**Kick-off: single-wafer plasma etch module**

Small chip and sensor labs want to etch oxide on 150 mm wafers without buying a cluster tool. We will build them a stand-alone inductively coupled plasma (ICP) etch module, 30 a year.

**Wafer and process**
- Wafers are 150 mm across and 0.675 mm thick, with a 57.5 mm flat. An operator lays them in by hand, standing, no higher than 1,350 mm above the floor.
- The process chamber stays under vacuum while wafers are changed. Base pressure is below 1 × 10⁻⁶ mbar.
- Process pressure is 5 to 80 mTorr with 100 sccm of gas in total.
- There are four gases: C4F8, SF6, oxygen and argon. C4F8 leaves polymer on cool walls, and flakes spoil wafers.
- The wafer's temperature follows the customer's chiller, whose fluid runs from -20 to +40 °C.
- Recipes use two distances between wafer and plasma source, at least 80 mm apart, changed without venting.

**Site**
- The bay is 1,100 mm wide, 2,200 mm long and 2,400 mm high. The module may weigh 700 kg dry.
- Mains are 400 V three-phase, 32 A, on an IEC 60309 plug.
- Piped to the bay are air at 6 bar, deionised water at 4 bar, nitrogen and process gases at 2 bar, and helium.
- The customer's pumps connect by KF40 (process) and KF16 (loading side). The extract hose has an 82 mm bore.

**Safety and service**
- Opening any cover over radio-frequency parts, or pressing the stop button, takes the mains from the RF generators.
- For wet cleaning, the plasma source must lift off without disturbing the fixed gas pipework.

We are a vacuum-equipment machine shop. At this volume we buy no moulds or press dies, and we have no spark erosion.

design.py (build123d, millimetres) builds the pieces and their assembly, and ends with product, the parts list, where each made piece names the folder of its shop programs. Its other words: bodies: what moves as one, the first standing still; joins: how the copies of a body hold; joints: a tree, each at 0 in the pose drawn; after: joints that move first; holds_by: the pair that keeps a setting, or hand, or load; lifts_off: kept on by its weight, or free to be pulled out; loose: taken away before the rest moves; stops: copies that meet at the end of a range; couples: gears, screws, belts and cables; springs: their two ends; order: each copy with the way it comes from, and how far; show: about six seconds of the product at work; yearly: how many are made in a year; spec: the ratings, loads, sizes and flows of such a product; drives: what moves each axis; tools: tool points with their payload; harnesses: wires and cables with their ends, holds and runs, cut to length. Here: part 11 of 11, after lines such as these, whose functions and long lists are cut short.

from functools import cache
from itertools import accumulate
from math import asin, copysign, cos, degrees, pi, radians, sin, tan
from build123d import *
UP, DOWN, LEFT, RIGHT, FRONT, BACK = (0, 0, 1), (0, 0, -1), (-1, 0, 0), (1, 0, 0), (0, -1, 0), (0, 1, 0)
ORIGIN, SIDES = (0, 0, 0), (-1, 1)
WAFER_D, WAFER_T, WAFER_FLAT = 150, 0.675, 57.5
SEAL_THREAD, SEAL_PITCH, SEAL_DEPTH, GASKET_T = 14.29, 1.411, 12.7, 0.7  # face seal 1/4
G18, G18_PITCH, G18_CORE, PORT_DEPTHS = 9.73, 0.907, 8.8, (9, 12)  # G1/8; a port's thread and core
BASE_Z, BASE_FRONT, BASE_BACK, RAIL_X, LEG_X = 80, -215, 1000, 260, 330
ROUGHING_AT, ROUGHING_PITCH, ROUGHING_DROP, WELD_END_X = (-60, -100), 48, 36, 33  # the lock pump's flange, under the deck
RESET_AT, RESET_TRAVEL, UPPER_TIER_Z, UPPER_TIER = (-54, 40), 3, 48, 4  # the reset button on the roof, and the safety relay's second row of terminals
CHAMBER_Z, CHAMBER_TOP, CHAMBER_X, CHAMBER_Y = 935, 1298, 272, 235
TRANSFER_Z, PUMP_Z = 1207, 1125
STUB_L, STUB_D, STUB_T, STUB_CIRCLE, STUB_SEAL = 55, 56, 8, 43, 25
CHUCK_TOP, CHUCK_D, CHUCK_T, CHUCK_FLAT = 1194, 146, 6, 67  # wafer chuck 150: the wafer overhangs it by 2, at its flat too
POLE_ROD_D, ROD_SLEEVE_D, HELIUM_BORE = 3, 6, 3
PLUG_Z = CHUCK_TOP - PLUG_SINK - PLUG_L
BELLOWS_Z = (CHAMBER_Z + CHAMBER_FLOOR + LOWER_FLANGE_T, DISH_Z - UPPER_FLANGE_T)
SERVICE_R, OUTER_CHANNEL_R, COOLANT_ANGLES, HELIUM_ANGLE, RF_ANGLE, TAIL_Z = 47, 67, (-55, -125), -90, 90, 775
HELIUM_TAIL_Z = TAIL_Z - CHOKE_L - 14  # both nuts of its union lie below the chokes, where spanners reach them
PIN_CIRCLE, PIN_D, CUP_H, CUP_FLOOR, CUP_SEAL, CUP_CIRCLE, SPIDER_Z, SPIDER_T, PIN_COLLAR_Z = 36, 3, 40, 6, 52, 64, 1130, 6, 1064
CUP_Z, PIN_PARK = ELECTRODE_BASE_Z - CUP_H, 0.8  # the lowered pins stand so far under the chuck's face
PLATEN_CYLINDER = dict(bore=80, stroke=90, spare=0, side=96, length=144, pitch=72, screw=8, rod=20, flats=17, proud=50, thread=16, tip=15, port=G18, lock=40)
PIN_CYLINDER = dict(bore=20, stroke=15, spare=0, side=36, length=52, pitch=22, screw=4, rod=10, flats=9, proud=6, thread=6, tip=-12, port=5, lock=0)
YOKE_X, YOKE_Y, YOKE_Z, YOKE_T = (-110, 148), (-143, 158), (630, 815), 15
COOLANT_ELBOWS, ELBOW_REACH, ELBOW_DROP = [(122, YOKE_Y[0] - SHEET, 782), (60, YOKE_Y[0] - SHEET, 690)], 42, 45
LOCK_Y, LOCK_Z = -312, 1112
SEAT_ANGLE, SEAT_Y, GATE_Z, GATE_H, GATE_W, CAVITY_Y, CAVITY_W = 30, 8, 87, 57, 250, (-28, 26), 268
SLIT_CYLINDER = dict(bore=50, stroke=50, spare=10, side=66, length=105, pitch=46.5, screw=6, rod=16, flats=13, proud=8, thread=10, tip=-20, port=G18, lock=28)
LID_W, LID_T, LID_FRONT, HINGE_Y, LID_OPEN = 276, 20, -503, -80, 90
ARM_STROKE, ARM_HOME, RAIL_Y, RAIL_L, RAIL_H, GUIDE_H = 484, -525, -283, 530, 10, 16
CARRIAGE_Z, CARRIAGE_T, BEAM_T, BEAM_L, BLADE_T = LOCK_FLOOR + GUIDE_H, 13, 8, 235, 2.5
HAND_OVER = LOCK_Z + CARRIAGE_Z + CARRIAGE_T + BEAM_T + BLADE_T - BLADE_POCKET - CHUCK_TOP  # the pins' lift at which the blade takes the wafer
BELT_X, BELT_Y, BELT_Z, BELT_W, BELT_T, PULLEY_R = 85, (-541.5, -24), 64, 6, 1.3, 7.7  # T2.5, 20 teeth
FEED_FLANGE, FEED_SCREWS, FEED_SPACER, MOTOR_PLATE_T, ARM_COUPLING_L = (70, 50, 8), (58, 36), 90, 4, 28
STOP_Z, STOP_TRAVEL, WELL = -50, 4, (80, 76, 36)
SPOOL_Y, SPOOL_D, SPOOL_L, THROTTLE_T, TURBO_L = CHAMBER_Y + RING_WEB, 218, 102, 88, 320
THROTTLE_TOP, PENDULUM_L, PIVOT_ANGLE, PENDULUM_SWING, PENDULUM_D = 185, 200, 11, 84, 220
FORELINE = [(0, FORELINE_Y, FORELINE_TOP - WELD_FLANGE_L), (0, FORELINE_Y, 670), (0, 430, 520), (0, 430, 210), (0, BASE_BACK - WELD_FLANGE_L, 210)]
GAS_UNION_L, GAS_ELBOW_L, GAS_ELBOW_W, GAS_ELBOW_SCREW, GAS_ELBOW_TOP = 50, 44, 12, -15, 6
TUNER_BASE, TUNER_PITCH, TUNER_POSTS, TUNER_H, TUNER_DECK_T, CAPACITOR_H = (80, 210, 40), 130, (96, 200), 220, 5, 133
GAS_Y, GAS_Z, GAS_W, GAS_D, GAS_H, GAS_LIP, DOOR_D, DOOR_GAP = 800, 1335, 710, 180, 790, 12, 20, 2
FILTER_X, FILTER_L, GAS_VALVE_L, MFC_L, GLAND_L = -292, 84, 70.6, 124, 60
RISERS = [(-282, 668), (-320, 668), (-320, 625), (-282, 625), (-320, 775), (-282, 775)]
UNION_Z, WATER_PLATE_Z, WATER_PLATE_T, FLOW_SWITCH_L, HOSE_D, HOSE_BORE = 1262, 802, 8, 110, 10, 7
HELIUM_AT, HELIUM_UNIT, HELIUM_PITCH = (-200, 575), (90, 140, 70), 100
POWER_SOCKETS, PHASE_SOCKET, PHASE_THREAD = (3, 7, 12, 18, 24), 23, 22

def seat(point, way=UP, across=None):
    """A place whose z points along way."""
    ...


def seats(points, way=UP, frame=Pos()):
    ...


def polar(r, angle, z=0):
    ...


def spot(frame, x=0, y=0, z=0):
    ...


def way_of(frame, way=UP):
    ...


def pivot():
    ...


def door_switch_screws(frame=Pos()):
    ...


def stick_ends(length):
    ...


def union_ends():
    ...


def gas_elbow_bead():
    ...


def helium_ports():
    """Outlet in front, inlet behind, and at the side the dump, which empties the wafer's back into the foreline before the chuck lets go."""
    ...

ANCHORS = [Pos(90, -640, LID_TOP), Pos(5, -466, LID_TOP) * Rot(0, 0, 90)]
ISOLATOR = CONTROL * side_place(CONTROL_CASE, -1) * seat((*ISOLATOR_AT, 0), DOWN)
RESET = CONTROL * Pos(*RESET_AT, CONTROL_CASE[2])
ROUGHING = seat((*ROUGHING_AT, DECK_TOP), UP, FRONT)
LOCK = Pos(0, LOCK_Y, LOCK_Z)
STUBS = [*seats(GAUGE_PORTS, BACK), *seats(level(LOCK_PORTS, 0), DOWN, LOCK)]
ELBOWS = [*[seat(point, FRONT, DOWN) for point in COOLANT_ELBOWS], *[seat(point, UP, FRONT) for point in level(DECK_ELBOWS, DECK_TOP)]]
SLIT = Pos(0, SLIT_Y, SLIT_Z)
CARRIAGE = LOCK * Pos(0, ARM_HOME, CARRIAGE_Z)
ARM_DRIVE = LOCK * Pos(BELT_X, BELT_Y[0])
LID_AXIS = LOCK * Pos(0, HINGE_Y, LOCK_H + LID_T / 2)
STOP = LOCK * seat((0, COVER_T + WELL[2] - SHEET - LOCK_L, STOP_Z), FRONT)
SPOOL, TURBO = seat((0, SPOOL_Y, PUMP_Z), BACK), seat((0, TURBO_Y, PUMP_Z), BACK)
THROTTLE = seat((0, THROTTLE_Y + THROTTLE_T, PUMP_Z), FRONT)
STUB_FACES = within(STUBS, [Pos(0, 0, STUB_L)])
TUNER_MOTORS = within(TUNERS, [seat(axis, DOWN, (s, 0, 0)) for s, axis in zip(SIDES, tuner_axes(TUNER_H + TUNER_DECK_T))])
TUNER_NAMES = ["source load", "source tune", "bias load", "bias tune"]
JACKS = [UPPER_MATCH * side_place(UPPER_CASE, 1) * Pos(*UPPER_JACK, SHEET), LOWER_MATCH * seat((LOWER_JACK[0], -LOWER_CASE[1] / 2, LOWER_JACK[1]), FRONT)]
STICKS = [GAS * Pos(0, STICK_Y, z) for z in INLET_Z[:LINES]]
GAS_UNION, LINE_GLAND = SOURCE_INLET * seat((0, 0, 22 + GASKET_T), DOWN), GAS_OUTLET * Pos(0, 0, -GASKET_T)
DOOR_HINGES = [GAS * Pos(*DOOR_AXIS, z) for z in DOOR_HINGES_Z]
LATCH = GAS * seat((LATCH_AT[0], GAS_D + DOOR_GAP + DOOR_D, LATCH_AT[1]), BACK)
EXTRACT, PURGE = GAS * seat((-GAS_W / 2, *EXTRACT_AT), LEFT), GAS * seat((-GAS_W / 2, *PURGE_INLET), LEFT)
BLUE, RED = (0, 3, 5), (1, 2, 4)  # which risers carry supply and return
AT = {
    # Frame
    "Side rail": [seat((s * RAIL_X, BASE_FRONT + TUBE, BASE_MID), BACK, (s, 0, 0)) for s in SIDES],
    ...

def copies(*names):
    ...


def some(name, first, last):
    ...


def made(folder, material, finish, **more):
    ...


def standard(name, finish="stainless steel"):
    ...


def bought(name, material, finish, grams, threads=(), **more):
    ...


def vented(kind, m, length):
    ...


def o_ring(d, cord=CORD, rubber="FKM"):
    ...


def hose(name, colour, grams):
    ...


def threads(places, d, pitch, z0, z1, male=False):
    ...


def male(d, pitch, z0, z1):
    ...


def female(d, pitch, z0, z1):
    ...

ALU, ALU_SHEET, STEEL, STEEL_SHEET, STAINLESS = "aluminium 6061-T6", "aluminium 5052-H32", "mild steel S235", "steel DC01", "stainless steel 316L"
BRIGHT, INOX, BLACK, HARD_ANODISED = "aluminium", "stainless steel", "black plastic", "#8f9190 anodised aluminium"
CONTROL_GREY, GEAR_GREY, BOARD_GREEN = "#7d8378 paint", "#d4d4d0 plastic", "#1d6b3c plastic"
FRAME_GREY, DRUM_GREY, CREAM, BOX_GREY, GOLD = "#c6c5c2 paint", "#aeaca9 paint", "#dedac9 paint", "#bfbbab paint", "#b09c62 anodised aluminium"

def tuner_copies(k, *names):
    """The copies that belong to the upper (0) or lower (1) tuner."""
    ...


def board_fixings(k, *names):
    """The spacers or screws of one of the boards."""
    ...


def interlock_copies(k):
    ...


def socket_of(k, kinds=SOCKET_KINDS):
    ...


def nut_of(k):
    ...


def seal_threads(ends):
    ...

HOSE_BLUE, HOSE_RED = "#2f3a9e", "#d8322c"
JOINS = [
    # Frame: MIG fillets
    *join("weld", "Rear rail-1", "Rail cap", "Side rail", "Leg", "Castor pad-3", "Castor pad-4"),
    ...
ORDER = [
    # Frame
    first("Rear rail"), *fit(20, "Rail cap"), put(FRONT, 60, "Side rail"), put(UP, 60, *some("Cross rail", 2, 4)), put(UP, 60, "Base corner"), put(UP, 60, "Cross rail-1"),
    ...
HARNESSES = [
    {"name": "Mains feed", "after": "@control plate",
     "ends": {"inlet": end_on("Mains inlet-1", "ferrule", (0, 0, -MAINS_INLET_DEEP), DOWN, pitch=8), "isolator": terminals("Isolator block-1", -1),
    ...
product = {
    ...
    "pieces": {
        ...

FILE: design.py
        "Gas valve": bought("air-operated diaphragm valve, normally shut, face seal 1/4 female, on its mounting plate", STAINLESS, INOX, 300, threads(stick_ends(GAS_VALVE_L), SEAL_THREAD, SEAL_PITCH, SEAL_DEPTH, 0)),
        "Flow controller": bought("mass flow controller 100 sccm, face seal 1/4 male, 24 V 4 W, on its mounting plate", STAINLESS, INOX, 900, seal_threads(stick_ends(MFC_L))),
        "Gasket": bought("face seal 1/4 gasket", "nickel alloy 200", "nickel", 0.5),
        "Weld gland": bought("face seal 1/4 male weld gland", STAINLESS, INOX, 30, seal_threads([seat(ORIGIN, DOWN)])),
        "Gas link": made("gas_link", STAINLESS, INOX),
        "Gas manifold": made("gas_manifold", STAINLESS, INOX),
        "Manifold plug": bought("weld plug 6 x 6", STAINLESS, INOX, 1),
        "Gas line": made("gas_line", STAINLESS, INOX),
        "Line gland": bought("face seal 1/4 weld gland with female nut", STAINLESS, INOX, 35, female(SEAL_THREAD, SEAL_PITCH, SEAL_DEPTH, 0)),
        "Gas union": bought("face seal 1/4 swivel union, two female nuts", STAINLESS, INOX, 70, threads(union_ends(), SEAL_THREAD, SEAL_PITCH, SEAL_DEPTH, 0)),
        "Gas elbow": bought("face seal 1/4 male weld elbow with mounting foot", STAINLESS, INOX, 85, seal_threads([gas_elbow_bead()])),
        "Purge line": made("purge_line", STAINLESS, INOX),
        "Gas board": made("gas_board", "FR4", BOARD_GREEN),
        "Pilot island": bought("valve island, six twin 3/2 solenoid valves, normally shut, 24 V 0.4 W each, push-in ports", "PA6-GF30", BLACK, 650),
        "Door switch": bought("plunger interlock switch, positive opening, 24 V", "PA6-GF30", BLACK, 60, threads(door_switch_screws(), 4, 0.7, 0, -10)),
        "Extract switch": bought("differential pressure switch, shuts at 25 Pa, 24 V, stem M16", "PA6-GF30", GEAR_GREY, 90, male(16, 2, 0, -14)),
        "Seal cap": bought("face seal 1/4 cap", STAINLESS, INOX, 30, female(SEAL_THREAD, SEAL_PITCH, SEAL_DEPTH, 0)),
        "Gas door": made("gas_door", STEEL_SHEET, BOX_GREY),
        "Box leaf": bought("surface hinge 70 x 40", "zinc", "black paint", 60),
        "Door leaf": bought("surface hinge 70 x 40", "zinc", "black paint", 70),
        "Latch body": bought("quarter-turn wing latch M16 with detent", "zinc", "black paint", 25, male(16, 2, 0, -16)),
        "Latch wing": bought("quarter-turn wing latch M16 with detent", "zinc", "black paint", 35, female(5, 0.8, -26.8, -16.8)),
        "Latch cam": bought("latch cam 32, square 8", STEEL, "zinc steel", 15),
        # Water and helium
        "Water plate": made("water_plate", STEEL, FRAME_GREY),
        "Helium controller": bought("helium back-pressure controller 20 Torr with flow meter and normally open dump valve, 24 V 5 W", ALU, "white paint", 1200, threads(seats([(0, s * HELIUM_PITCH / 2, 0) for s in SIDES]), 6, 1, 0, 14) + threads(helium_ports(), G18, G18_PITCH, 0, -8)),
        "Water header": made("water_header", ALU, "#1e1e20 anodised aluminium"),
        "Flow switch": bought("bulkhead water flow switch 2 L/min, 10 mm push-in", STAINLESS, INOX, 210, male(16, 2, 0, 34)),
        "Hose union": bought("self-sealing hose union 10 mm", STAINLESS, INOX, 70),
        "Quick coupling": bought("quick coupling G1/8 to 10 mm hose", "brass C360", "nickel", 85, male(G18, G18_PITCH, 0, -7)),
        "Elbow fitting": bought("swivel elbow G1/8 to 10 mm hose", "brass C360", "nickel", 45, male(G18, G18_PITCH, 0, -7)),
        "Lid supply hose": hose("water hose 10 x 7, lid supply", HOSE_BLUE, 32),
        "Lid return hose": hose("water hose 10 x 7, lid return", HOSE_RED, 32),
        "Coil return hose": hose("water hose 10 x 7, coil return", HOSE_RED, 32),
        "Coil supply hose": hose("water hose 10 x 7, coil supply", HOSE_BLUE, 32),
        "Clamp return hose": hose("water hose 10 x 7, clamp return", HOSE_RED, 36),
        "Clamp supply hose": hose("water hose 10 x 7, clamp supply", HOSE_BLUE, 36),
        "Supply riser": hose("water hose 10 x 7 x 430, blue", HOSE_BLUE, 21),
        "Return riser": hose("water hose 10 x 7 x 430, red", HOSE_RED, 21),
        "Supply drop": hose("water hose 10 x 7 x 358, blue", HOSE_BLUE, 17),
        "Return drop": hose("water hose 10 x 7 x 358, red", HOSE_RED, 17),
        # Wiring
        "Panel socket": bought("signal panel socket M23, M16 thread", "brass C360", "nickel", 50, male(16, 2, 0, -12)),
        "Filter socket": bought("signal panel socket M23 with a 1 nF pi filter in each contact, M16 thread", "brass C360", "nickel", 58, male(16, 2, 0, -12)),
        "Power socket": bought("power panel socket M23, 5 poles and leading earth, 630 V 28 A, 2 mm contacts, M16 thread", "brass C360", "nickel", 65, male(16, 2, 0, -12)),
        "Three-phase socket": bought("power panel socket M40, poles U, V, W and leading earth, 630 V 70 A, M22 x 1 thread", "brass C360", "nickel", 160, male(PHASE_THREAD, 1, 0, -12)),
        "Interlock switch": bought("coded magnetic interlock switch, two channels, 24 V 0.1 A", "PA6-GF30", BLACK, 20),
        "Cover magnet": bought("coded magnet 10 x 18 x 8, encased", "PA6-GF30", BLACK, 6),
        "Tie mount": bought("screw-in cable tie mount M5", "PA6", BLACK, 2, male(5, 0.8, 0, -6)),
        "Cable bridge": made("cable_bridge", STEEL_SHEET, "black paint"),
        "Valve island": bought("valve island, five 5/2 solenoid valves, one of them bistable, and one 5/3 with closed centre, 24 V 1 W each, push-in ports", "PA6-GF30", BLACK, 650),
        "Small air fitting": bought("push-in fitting M5 to 4 mm hose", "brass C360", "nickel", 6, male(5, 0.8, 0, -5)),
        "Throttle fitting": bought("one-way throttle fitting, meter-out, G1/8 to 6 mm hose", "brass C360", "nickel", 22, male(G18, G18_PITCH, 0, -5)),
        "Small throttle fitting": bought("one-way throttle fitting, meter-out, M5 to 4 mm hose", "brass C360", "nickel", 10, male(5, 0.8, 0, -5)),
        "Loader plug": bought("D-sub plug, 9 poles, with hood", "zinc", "#5a5148 paint", 35),
        # Shared parts
        "Button screw M3x8": standard("ISO7380 M3x8"),
        "Button screw M4x10": standard("ISO7380 M4x10"),
        "Button screw M4x30": standard("ISO7380 M4x30"),
        "Button screw M5x10": standard("ISO7380 M5x10"),
        "Button screw M6x10": standard("ISO7380 M6x10"),
        "Cap screw M4x12": standard("ISO4762 M4x12"),
        "Cap screw M5x16": standard("ISO4762 M5x16"),
        "Cap screw M5x35": standard("ISO4762 M5x35"),
        "Cap screw M6x20": standard("ISO4762 M6x20"),
        "Cap screw M6x70": standard("ISO4762 M6x70"),
        "Cap screw M8x30": standard("ISO4762 M8x30"),
        "Dowel 6x18": standard("ISO2338 6x18"),
        "Hex bolt M10x35": standard("ISO4017 M10x35"),
        "Spacer M4x90": bought("hexagon spacer M4 x 90, male and female", STAINLESS, INOX, 30, male(4, 0.7, 0, -16) + female(4, 0.7, FEED_SPACER, FEED_SPACER - 10)),
        "Spacer M5x220": bought("hexagon spacer M5 x 220, male and female", ALU, BRIGHT, 33, male(5, 0.8, 0, -8) + female(5, 0.8, TUNER_H, TUNER_H - 12)),
        "Grommet": bought("grommet 25 x 2", "rubber EPDM", "black rubber", 3),
        "Nut M5": standard("ISO4032 M5"),
        "Panel nut": bought("panel nut M22 x 1", "PA6", BLACK, 2, female(22, 1, 0, 6)),
        "Port seal": o_ring(STUB_SEAL),
        "Hose fitting 10": bought("push-in fitting G1/8 to 10 mm hose", "brass C360", "nickel", 22, male(G18, G18_PITCH, 0, -7)),
        "Hose fitting 6": bought("compression fitting G1/8 to 6 mm tube", STAINLESS, INOX, 16, male(G18, G18_PITCH, 0, -5)),
        "Set screw M4x6": standard("ISO4026 M4x6"),
        "Sunk screw M4x20": standard("ISO10642 M4x20"),
        "Sunk screw M8x25": standard("ISO10642 M8x25"),
        "Thin nut M16": standard("ISO4035 M16"),
        "Vented cap screw": vented("socket screw", 3, 12),
        "Vented sunk screw": vented("countersunk screw", 4, 12),
    },
    "bodies": {
        "frame": copies("Rear rail"),
        "lid": copies("Lock lid", "Handle foot", "Handle tube", "Handle screw", "Lid magnet", "Hinge barrel"),
        "arm": copies("Rail block", "Carriage", "Carriage screw", "Arm magnet", "Belt clamp", "Belt clamp screw", "Arm beam", "Beam screw", "Blade", "Blade screw"),
        "arm drive": copies("Arm motor shaft", "Arm coupling", "Arm coupling screw", "Feedthrough shaft", "Drive pulley", "Pulley screw"),
        "idler": copies("Idler pulley"),
        "gate": copies("Slit gate", "Gate pad", "Slit seal-3", "Gate screw", "Slit rod stud", "Gate stem", "Slit piston"),
        "platen": copies(
            "Platen dish", "Chuck", "Edge ring", "Electrode", "Electrode base", "Coolant tail", "Helium tail", "Bias rod", "Platen insulator", "Platen stem", "Platen seal",
            "Electrode screw", "Upper bellows flange", "Upper flange screw", "Pin cup", "Cup seal", "Cup screw", "Pin bellows", "Pin cylinder", "Pin cylinder screw", "Small air fitting", "Small throttle fitting", socket_of(10), nut_of(10),
            "Upper yoke", "Stem screw", "Lower yoke", "Yoke pillar", "Yoke screw", "Ball bushing", "Platen piston", "Yoke cover", "Yoke cover screw", "Yoke front", "Yoke front screw",
            *some("Coolant elbow", 1, 2), *some("Elbow nut", 1, 2), "Tail supply hose", "Tail return hose", "Hose clip",
            "Chuck pole", "Pole rod", "Rod sleeve", "Pole choke", "Electrode bush", "Chuck dielectric", "Chuck supply", "Chuck supply screw", "Bias strap", "Bias strap screw", "Tail union", "Pin guide", "Porous plug",
            *some("Helium fitting", 3, 4), *some("Reed switch", 3, 4), socket_of(19), *interlock_copies(2), *interlock_copies(3),
            "Lower match floor", "Lower match hood", "Lower match back", "Lower match lid", "Lower match side", "Lower hood screw", "Lower lid screw", "Lower side screw", "Match hanger screw",
            "Match fan-1", "Fan guard-1", *some("Match fan screw", 1, 4), "Bias jack-1", "Bias plug-1", "RF pickup-2", "Fan grommet", "Sensor socket-2", "Sensor nut-2",
            "Bias feed", "Bias riser", "Standoff", "Standoff screw", "Bias inductor", "Inductor lug", "Lap screw-3", "Lap nut-3", "Match board-2", *board_fixings(2, "Board spacer", "Board screw"),
            *some("Cover magnet", 2, 3), *tuner_copies(1, "Tuner base", "Shunt strap", "Tuner post", "Board screen"),
            *tuner_copies(1, "Tuner base screw", "Capacitor", "Capacitor screw", "Feed screw", "Shunt screw", "Tuner deck", "Tuner deck screw", "Tuner motor", "Tuner motor screw")),
        "pins": copies("Pin spider", "Lift pin", "Spider screw", "Pin stem", "Push rod stud", "Push rod", "Pin piston"),
        "wafer": copies("Wafer"),
        "throttle": copies("Throttle plate"),
        "turbo rotor": copies("Turbo rotor"),
        **{name: copies(*[f"{piece}-{k + 1}" for piece in ("Tuner motor shaft", "Tuner coupling", "Capacitor shaft")], *some("Tuner coupling screw", 2 * k + 1, 2 * k + 2)) for k, name in enumerate(TUNER_NAMES)},
        "gas door": copies("Gas door", "Door leaf", "Door leaf screw", "Latch body", "Latch nut"),
        "latch": copies("Latch wing", "Latch cam", "Cam screw"),
        "stop button": copies("Stop button"),
        "isolator": copies("Isolator knob"),
        "reset": copies("Reset button"),
        **{f"anchor {k}": [f"Anchor {piece}-{k}" for piece in ("foot", "web", "gusset")] for k in (1, 2)},
    },
    "joins": JOINS,
    "joints": [
        {"name": "lid", "type": "hinge", "on": "frame", "moves": "lid", "at": spot(LID_AXIS), "axis": LEFT, "range": [0, LID_OPEN], "holds_by": ["Hinge pin-1", "Hinge barrel-1"]},
        {"name": "gate", "type": "slide", "on": "frame", "moves": "gate", "at": spot(SLIT), "axis": DOWN, "range": [0, SLIT_CYLINDER["stroke"]]},
        {"name": "arm", "type": "slide", "on": "frame", "moves": "arm", "at": spot(CARRIAGE), "axis": BACK, "range": [0, ARM_STROKE], "after": {"gate": SLIT_CYLINDER["stroke"]}},
        {"name": "arm drive", "type": "hinge", "on": "frame", "moves": "arm drive", "at": spot(ARM_DRIVE), "axis": DOWN},
        {"name": "idler", "type": "hinge", "on": "frame", "moves": "idler", "at": spot(LOCK, BELT_X, BELT_Y[1], BELT_Z), "axis": DOWN},
        {"name": "platen", "type": "slide", "on": "frame", "moves": "platen", "at": (0, 0, YOKE_Z[0]), "axis": UP, "range": [0, PLATEN_CYLINDER["stroke"]]},
        {"name": "pins", "type": "slide", "on": "platen", "moves": "pins", "at": (0, 0, SPIDER_Z), "axis": UP, "range": [0, PIN_CYLINDER["stroke"]]},
        {"name": "wafer", "type": "slide", "on": "pins", "moves": "wafer", "at": (0, 0, CHUCK_TOP), "axis": FRONT, "range": [0, ARM_STROKE], "lifts_off": True,
         "after": {"gate": SLIT_CYLINDER["stroke"], "pins": PIN_CYLINDER["stroke"]}},
        {"name": "throttle", "type": "hinge", "on": "frame", "moves": "throttle", "at": spot(THROTTLE * pivot()), "axis": FRONT, "range": [0, PENDULUM_SWING]},
        {"name": "turbo rotor", "type": "hinge", "on": "frame", "moves": "turbo rotor", "at": spot(TURBO), "axis": BACK},
        *[{"name": name, "type": "hinge", "on": "frame" if k < 2 else "platen", "moves": name, "at": spot(TUNER_MOTORS[k]), "axis": UP, "range": [-1800, 1800]} for k, name in enumerate(TUNER_NAMES)],
        {"name": "gas door", "type": "hinge", "on": "frame", "moves": "gas door", "at": spot(DOOR_HINGES[0]), "axis": DOWN, "range": [0, 110], "after": {"latch": 90}},
        {"name": "latch", "type": "hinge", "on": "gas door", "moves": "latch", "at": spot(LATCH), "axis": BACK, "range": [0, 90], "holds_by": ["Latch body-1", "Latch wing-1"]},
        {"name": "stop button", "type": "slide", "on": "frame", "moves": "stop button", "at": spot(STOP), "axis": BACK, "range": [0, STOP_TRAVEL], "holds_by": ["Stop switch-1", "Stop button-1"]},
        {"name": "isolator", "type": "hinge", "on": "frame", "moves": "isolator", "at": spot(ISOLATOR), "axis": RIGHT, "range": [0, 90], "holds_by": ["Isolator-1", "Isolator knob-1"]},
        {"name": "reset", "type": "slide", "on": "frame", "moves": "reset", "at": spot(RESET), "axis": DOWN, "range": [0, RESET_TRAVEL], "holds_by": ["Reset switch-1", "Reset button-1"]},
        *[{"name": f"anchor {k + 1}", "type": "slide", "on": "frame", "moves": f"anchor {k + 1}", "at": spot(place), "axis": (1, 0, 0.2), "range": [0, 450], "loose": True} for k, place in enumerate(ANCHORS)],
    ],
    "stops": [
        {"joint": "lid", "at": 0, "between": ["Lock lid-1", "Lock top-1"]}, {"joint": "lid", "at": LID_OPEN, "between": ["Lock lid-1", "Lock top-1"]},
        {"joint": "arm", "at": 0, "between": ["Carriage-1", "Arm stop-1"]}, {"joint": "arm", "at": ARM_STROKE, "between": ["Carriage-1", "Arm stop-2"]},
        {"joint": "gate", "at": 0, "between": ["Slit gate-1", "Slit body-1"]}, {"joint": "gate", "at": SLIT_CYLINDER["stroke"], "between": ["Slit piston-1", "Slit cylinder-1"]},
        *[{"joint": "platen", "at": at, "between": ["Platen piston-1", "Platen cylinder-1"]} for at in (0, PLATEN_CYLINDER["stroke"])],
        *[{"joint": "pins", "at": at, "between": ["Pin piston-1", "Pin cylinder-1"]} for at in (0, PIN_CYLINDER["stroke"])],
    ],
    "couples": [
        {"follows": "arm drive", "drive": "arm", "ratio": 360 / 50, "between": ["Drive pulley-1", "Belt clamp-1"], "belt": "Belt-1"},  # 20 teeth of 2.5
        {"follows": "idler", "drive": "arm drive", "between": ["Idler pulley-1", "Drive pulley-1"], "belt": "Belt-1"},
    ],
    "springs": [
        {"copy": "Platen bellows-1", "from": ["frame", (0, 0, BELLOWS_Z[0])], "to": ["platen", (0, 0, BELLOWS_Z[1])]},
        {"copy": "Pin bellows-1", "from": ["platen", (0, 0, CUP_Z)], "to": ["pins", (0, 0, PIN_COLLAR_Z)]},
        {"copy": "Gate bellows-1", "from": ["frame", spot(SLIT)], "to": ["gate", spot(SLIT, z=GATE_Z)]},
    ],
    # Cylinders work at 5.5 bar; the steppers give 0.35 N m at speed and 0.45 N m at rest.
    "drives": [
        {"joint": "arm", "by": ["Arm motor-1", "Arm motor shaft-1"], "rated": 40, "peak": 55, "speed": 200},
        {"joint": "gate", "by": ["Slit cylinder-1", "Slit piston-1"], "rated": 960, "peak": 1080, "speed": 60, "brake": True},
        {"joint": "platen", "by": ["Platen cylinder-1", "Platen piston-1"], "rated": 2400, "peak": 2760, "speed": 40, "brake": True},
        {"joint": "pins", "by": ["Pin cylinder-1", "Pin piston-1"], "rated": 125, "peak": 170, "speed": 20},
        {"joint": "throttle", "by": ["Throttle body-1", "Throttle plate-1"], "rated": 20, "peak": 30, "speed": 90},
        {"joint": "turbo rotor", "by": ["Turbo pump-1", "Turbo rotor-1"], "rated": 0.2, "peak": 0.25, "speed": 216000},
        *[{"joint": name, "by": [f"Tuner motor-{k + 1}", f"Tuner motor shaft-{k + 1}"], "rated": 0.35, "peak": 0.45, "speed": 720} for k, name in enumerate(TUNER_NAMES)],
    ],
    "tools": [{"on": "Blade-1", "at": spot(AT["Blade"][0], z=BLADE_T), "payload_kg": 0.1}, {"on": "Chuck dielectric-1", "at": (0, 0, CHUCK_TOP), "payload_kg": 0.1}],
    "harnesses": HARNESSES,
    "order": ORDER,
    "show": [
        {"move": {"platen": PLATEN_CYLINDER["stroke"], "throttle": 30, "turbo rotor": 720}, "seconds": 1},
        {"move": {**{name: 720 for name in TUNER_NAMES}, "turbo rotor": 1440}, "seconds": 0.8},
        {"move": {"platen": 0, "throttle": PENDULUM_SWING}, "seconds": 0.8},
        {"move": {"pins": PIN_CYLINDER["stroke"], "gate": SLIT_CYLINDER["stroke"]}, "seconds": 0.6},
        {"move": {"arm": ARM_STROKE}, "seconds": 1},
        {"move": {"pins": HAND_OVER}, "seconds": 0.3},
        {"move": {"arm": 0, "wafer": ARM_STROKE}, "seconds": 1},
        {"move": {"gate": 0, "anchor 1": 450, "anchor 2": 450}, "seconds": 0.6},
        {"move": {"lid": LID_OPEN}, "seconds": 1},
    ],
    "spec": {
        "grams": 600000,
        "size": [None, None, GAS_Z + GAS_H],
        "wafer": WAFER_D, "mbar": 1e-6, "bake_c": 120, "range_c": [-20, 40], "volts": 400, "watts": 9000, "rpm": 36000, "bar": 2,
        "hot": {copy: 120 for copy in copies("Cartridge heater", "Heater jacket")},
        "meets": ["C4F8", "SF6", "O2 plasma"],
        "vacuum": copies("Chamber", "Source spacer", "Source tube", "Source lid", "Slit body", "Lock body", "Lock top", "Lock lid", "Pump spool", "Foreline", "Port stub"),
        "wetted": copies("Gas link", "Gas manifold", "Gas line", "Gas elbow", "Purge line", "Shower plate", "Source tube", "Liner", "Edge ring", "Chuck dielectric"),

        "flows": [
            {"of": "water and glycol", "bar": 4, "in": spot(ELBOWS[0], ELBOW_DROP - 15, 0, ELBOW_REACH), "out": spot(ELBOWS[1], ELBOW_DROP - 15, 0, ELBOW_REACH), "bore": 6},
            {"of": "helium", "bar": 0.02, "in": polar(SERVICE_R, HELIUM_ANGLE, HELIUM_TAIL_Z - 18), "out": polar(SERVICE_R, HELIUM_ANGLE, PLUG_Z - 2), "bore": HELIUM_BORE},  # and on through the plug's pores
            *[{"of": "deionised water", "bar": 4, "in": (*RISERS[supply], UNION_Z), "out": (*RISERS[back], UNION_Z), "bore": 5} for supply, back in zip(BLUE, RED)],
            *[{"of": gas, "bar": 2, "in": spot(stick, FILTER_X + 5), "out": spot(GAS_UNION, z=-GAS_UNION_L / 2), "bore": 3} for gas, stick in zip(("C4F8", "SF6", "oxygen", "argon"), STICKS)],
            {"of": "nitrogen", "bar": 2, "in": spot(PURGE, z=20), "out": spot(GAS_UNION, z=-GAS_UNION_L / 2), "bore": 3},
            {"of": "vacuum", "in": (0, LOCK_Y - 5, TRANSFER_Z), "out": (0, 5 - CHAMBER_Y, TRANSFER_Z), "open": {"gate": SLIT_CYLINDER["stroke"]}, "shut": {"gate": 0}, "bore": 20},
            {"of": "vacuum", "in": (0, CHAMBER_Y - 20, PUMP_Z), "out": (0, BASE_BACK - 5, FORELINE[-1][2]), "open": {"throttle": PENDULUM_SWING}},
            {"of": "vacuum", "in": spot(STUBS[4], z=-10), "out": spot(ROUGHING, z=5 - ROUGHING_DROP), "bore": 14},
        ],
        # The gate's seal takes 2.5 N a millimetre through the wedge; the air presses the platen up with 2230 N and its bellows with 40, of which its weight bears 350.
        "work": [
            {"drive": "gate", "by": "fluid", "out": "gate", "travel": SLIT_CYLINDER["stroke"], "newtons": 750, "rated": 960},
            {"drive": "platen", "by": "fluid", "out": "platen", "travel": PLATEN_CYLINDER["stroke"], "newtons": 1920, "rated": 2400},
            {"drive": "pins", "by": "fluid", "out": "pins", "travel": PIN_CYLINDER["stroke"], "newtons": 45, "rated": 125},
            {"drive": "arm", "by": "motor", "out": "arm", "travel": ARM_STROKE, "newtons": 10, "rated": 40},
        ],
        "mates": [
            ["Pump spool-1", "ISO-F200 flange", spot(SPOOL, z=SPOOL_L), BACK],
            ["Pump spool-1", "ISO-F200 flange", spot(SPOOL), FRONT],
            *[[f"Port stub-{k + 1}", "KF16 flange", spot(STUB_FACES[k]), way_of(STUB_FACES[k])] for k in (0, 4)],
            ["Roughing elbow-1", "KF16 flange", spot(ROUGHING, z=-ROUGHING_DROP), DOWN],
            ["Foreline flange-2", "KF40 flange", (0, BASE_BACK, FORELINE[-1][2]), BACK],
            ["Chamber-1", "slit 200 low", (0, -CHAMBER_Y, TRANSFER_Z), FRONT],
            ["Lock body-1", "slit 200 low", (0, LOCK_Y, TRANSFER_Z), BACK],
            ["Chuck-1", "wafer chuck 150"], ["Edge ring-1", "wafer pocket 150"], ["Wafer-1", "wafer 150"],
            ["Gas filter-1", "face seal 1/4 male", spot(STICKS[0], FILTER_X), LEFT],
            ["Source jack-1", "7-16 jack", spot(JACKS[0], z=22), RIGHT], ["Bias jack-1", "N jack", spot(JACKS[1], z=22), FRONT],
        ],
    },
}
